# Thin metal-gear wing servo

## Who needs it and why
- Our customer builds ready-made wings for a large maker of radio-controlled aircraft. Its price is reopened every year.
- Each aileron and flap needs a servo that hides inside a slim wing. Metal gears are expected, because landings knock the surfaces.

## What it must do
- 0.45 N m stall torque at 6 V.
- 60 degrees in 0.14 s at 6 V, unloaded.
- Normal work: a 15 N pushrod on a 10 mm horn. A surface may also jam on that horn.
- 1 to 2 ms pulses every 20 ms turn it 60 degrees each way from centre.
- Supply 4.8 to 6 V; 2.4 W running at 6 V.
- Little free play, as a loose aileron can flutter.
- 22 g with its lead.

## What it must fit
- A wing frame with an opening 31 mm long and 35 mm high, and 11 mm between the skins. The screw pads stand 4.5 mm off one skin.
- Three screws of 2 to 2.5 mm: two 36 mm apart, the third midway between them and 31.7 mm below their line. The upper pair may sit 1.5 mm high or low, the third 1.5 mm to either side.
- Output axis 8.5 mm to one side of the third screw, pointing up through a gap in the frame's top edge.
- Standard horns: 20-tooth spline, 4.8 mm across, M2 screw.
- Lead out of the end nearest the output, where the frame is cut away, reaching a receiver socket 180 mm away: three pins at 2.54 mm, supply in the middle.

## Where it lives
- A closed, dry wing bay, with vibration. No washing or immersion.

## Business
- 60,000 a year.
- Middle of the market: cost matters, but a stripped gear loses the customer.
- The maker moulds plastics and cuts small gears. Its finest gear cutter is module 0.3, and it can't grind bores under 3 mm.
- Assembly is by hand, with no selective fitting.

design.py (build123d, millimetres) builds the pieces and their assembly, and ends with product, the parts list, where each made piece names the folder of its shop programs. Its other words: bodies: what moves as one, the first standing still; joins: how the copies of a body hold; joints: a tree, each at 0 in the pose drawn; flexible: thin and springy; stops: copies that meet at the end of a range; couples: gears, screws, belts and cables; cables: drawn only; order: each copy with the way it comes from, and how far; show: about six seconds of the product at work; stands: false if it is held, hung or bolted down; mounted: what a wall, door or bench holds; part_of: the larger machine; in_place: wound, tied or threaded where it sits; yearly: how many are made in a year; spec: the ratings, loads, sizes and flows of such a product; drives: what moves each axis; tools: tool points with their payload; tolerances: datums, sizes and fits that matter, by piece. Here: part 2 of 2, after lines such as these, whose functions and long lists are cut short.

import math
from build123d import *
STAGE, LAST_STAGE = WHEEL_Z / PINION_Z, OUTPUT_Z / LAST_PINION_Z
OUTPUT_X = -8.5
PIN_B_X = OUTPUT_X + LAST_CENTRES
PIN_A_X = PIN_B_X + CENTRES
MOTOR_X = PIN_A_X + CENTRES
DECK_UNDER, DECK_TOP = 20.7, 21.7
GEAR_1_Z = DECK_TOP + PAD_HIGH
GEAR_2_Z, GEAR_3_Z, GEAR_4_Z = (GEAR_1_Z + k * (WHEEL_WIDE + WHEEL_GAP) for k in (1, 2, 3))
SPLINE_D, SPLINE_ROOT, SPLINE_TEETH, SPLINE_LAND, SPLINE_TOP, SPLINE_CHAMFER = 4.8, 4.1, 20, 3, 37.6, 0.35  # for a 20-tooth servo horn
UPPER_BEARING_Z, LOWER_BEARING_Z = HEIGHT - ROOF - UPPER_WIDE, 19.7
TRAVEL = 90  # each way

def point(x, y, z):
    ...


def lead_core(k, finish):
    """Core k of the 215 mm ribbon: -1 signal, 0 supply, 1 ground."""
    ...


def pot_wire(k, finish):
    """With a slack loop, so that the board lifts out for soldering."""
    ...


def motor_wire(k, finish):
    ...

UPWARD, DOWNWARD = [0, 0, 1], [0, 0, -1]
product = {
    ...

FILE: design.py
    "joints": [
        {"name": "output", "type": "hinge", "on": "case", "moves": "output", "at": point(OUTPUT_X, 0, UPPER_BEARING_Z), "axis": UPWARD, "range": [-TRAVEL, TRAVEL]},
        *[{"name": name, "type": "hinge", "on": "case", "moves": name, "at": point(x, 0, z), "axis": UPWARD}
          for name, x, z in (("gear 4", PIN_B_X, GEAR_4_Z), ("gear 3", PIN_A_X, GEAR_3_Z), ("gear 2", PIN_B_X, GEAR_2_Z), ("gear 1", PIN_A_X, GEAR_1_Z), ("rotor", MOTOR_X, DECK_UNDER))],
    ],
    # Pulses of 1 to 2 ms command 60 degrees each way, and the board obeys none beyond 80. The stops bear a stall all the same: 170 N on 3.9 mm2 of a buttress
    "stops": [{"joint": "output", "at": end, "between": ["Output wheel-1", "Middle case-1"]} for end in (-TRAVEL, TRAVEL)],
    # Teeth, pins and thrust faces run in synthetic servo grease. The case-hardened flanks of the last mesh see 1070 MPa at the rated torque and 1850 at stall
    "couples": [
        {"follows": "gear 4", "drive": "output", "ratio": -LAST_STAGE, "between": ["Fourth pinion-1", "Output wheel-1"]},
        {"follows": "gear 3", "drive": "gear 4", "ratio": -STAGE, "between": ["Third pinion-1", "Wide wheel-1"]},
        {"follows": "gear 2", "drive": "gear 3", "ratio": -STAGE, "between": ["Short pinion-2", "Third wheel-1"]},
        {"follows": "gear 1", "drive": "gear 2", "ratio": -STAGE, "between": ["Short pinion-1", "Thin wheel-1"]},
        {"follows": "rotor", "drive": "gear 1", "ratio": -STAGE, "between": ["Motor pinion-1", "Resin wheel-1"]},
    ],
    # 2.7 mN m x 301 x 56 % = 0.45 N m at stall even if the grease is gone (65 % with it); 22000 rpm / 301 = 60 degrees in 0.14 s
    "drives": [{"joint": "output", "by": ["Motor-1", "Motor rotor-1"], "rated": 0.15, "peak": 0.45, "speed": 430, "brake": False}],
    "tools": [{"on": "Output shaft-1", "at": point(OUTPUT_X, 0, SPLINE_TOP), "payload_kg": 1.5}],
    # Supply rail: 4.8 to 6 V from the receiver, 0.4 A running and 1.2 A at stall, on the red and brown cores (26 AWG) to J1.
    # The bridge Q1 to Q4 (5 A, interlocked by Q5 and Q6) drives the motor from it through J2 and two wires.
    # Logic rail: 3.3 V and 5 mA from the regulator U2, for the controller U1 and, through three wires, the potentiometer RV1.
    # Orange brings the pulse to U1. There is no brake and no stop button: without pulses or supply the motor coasts.
    "cables": [
        *[lead_core(k, finish) for k, finish in ((-1, "#f5964b plastic"), (0, "#e0474f plastic"), (1, "#6e4038 plastic"))],
        *[motor_wire(k, finish) for k, finish in enumerate(("red plastic", "black plastic"))],
        *[pot_wire(k, finish) for k, finish in enumerate(("black plastic", "white plastic", "red plastic"))],
    ],
    "order": [
        {"group": "motor", "steps": [{"put": ["Motor-1", "Motor rotor-1"]}, {"put": ["Motor pinion-1"], "from": UPWARD, "travel": 4}]},
        # The resin wheel is moulded round its pinion, not put on
        {"group": "gear 1", "steps": [{"put": ["Short pinion-1"]}, {"put": ["Resin wheel-1"], "from": DOWNWARD, "travel": 3}]},
        {"group": "gear 2", "steps": [{"put": ["Short pinion-2"]}, {"put": ["Thin wheel-1"], "from": DOWNWARD, "travel": 4}]},
        {"group": "gear 3", "steps": [{"put": ["Third pinion-1"]}, {"put": ["Third wheel-1"], "from": DOWNWARD, "travel": 3}]},
        {"group": "gear 4", "steps": [{"put": ["Fourth pinion-1"]}, {"put": ["Wide wheel-1"], "from": DOWNWARD, "travel": 4}]},
        # The bearing is pressed by its inner ring up to the spline, and the wheel up to that ring
        {"group": "output", "steps": [
            {"put": ["Output shaft-1"]},
            {"put": ["Upper bearing inner ring-1", "Upper bearing outer ring-1"], "from": DOWNWARD, "travel": 18},
            {"put": ["Output wheel-1"], "from": DOWNWARD, "travel": 16}]},
        {"group": "deck", "steps": [
            {"put": ["Middle case-1"]},
            {"put": ["Deck bush-1"], "from": UPWARD, "travel": 9},
            {"put": ["Lower bearing inner ring-1", "Lower bearing outer ring-1"], "from": DOWNWARD, "travel": 20}]},
        {"group": "board", "steps": [{"put": ["Control board-1"]}, {"put": ["Insulator-1"], "from": UPWARD, "travel": 3}]},
        # The servo is built in the top case, which lies on its roof; each gear is greased as it goes on
        {"put": ["Top case-1"]},
        {"put": ["Roof bush-1"], "from": DOWNWARD, "travel": 12},
        {"put": ["Gear pin-1", "Gear pin-2"], "from": DOWNWARD, "travel": 12},
        {"put": ["@output"], "from": DOWNWARD, "travel": 16},
        *[{"put": [f"@gear {k}"], "from": DOWNWARD, "travel": 13} for k in (4, 3, 2, 1)],
        # The shaft's tail, the ring and the two lugs pilot the middle case before the pins reach it
        {"put": ["@deck"], "from": DOWNWARD, "travel": 13},
        # With the lug at mid-travel, the potentiometer is pushed by its rotor onto the tail's cone, and is glued where the shaft has centred it
        {"put": ["Potentiometer-1", "Potentiometer rotor-1"], "from": DOWNWARD, "travel": 18},
        {"put": ["@motor"], "from": DOWNWARD, "travel": 22},
        # The eight wires are soldered with the board lifted out, and the lead is pressed into its notch
        {"put": ["@board"], "from": DOWNWARD, "travel": 6},
        {"put": ["Bottom cover-1"], "from": DOWNWARD, "travel": 8},
        {"put": [f"Case screw-{k}" for k in (1, 2, 3, 4)], "from": DOWNWARD, "travel": 30},
        {"put": ["Label-1"], "from": [0, -1, 0], "travel": 5},
        # The sockets come crimped on the lead and latched in the plug
        {"put": ["Plug-1", "Socket-1", "Socket-2", "Socket-3"], "from": [-1, 0, 0], "travel": 10},
        {"put": ["Twist tie-1"], "in_place": "tied"},
    ],
    "show": [{"move": {"output": angle}, "seconds": seconds} for angle, seconds in ((TRAVEL, 1.2), (-TRAVEL, 2), (30, 1), (-30, 0.8), (0, 1))],
    "stands": False,
    "mounted": ["Top case-1", "Bottom cover-1"],  # by its three tabs, in the wing
    "part_of": "radio-controlled aircraft",
    "spec": {"grams": 22, "volts": 6, "watts": 2.4, "loads": [{"joint": "output", "newton_metres": 0.45}], "mates": [["Output shaft-1", "M2"]]},
}
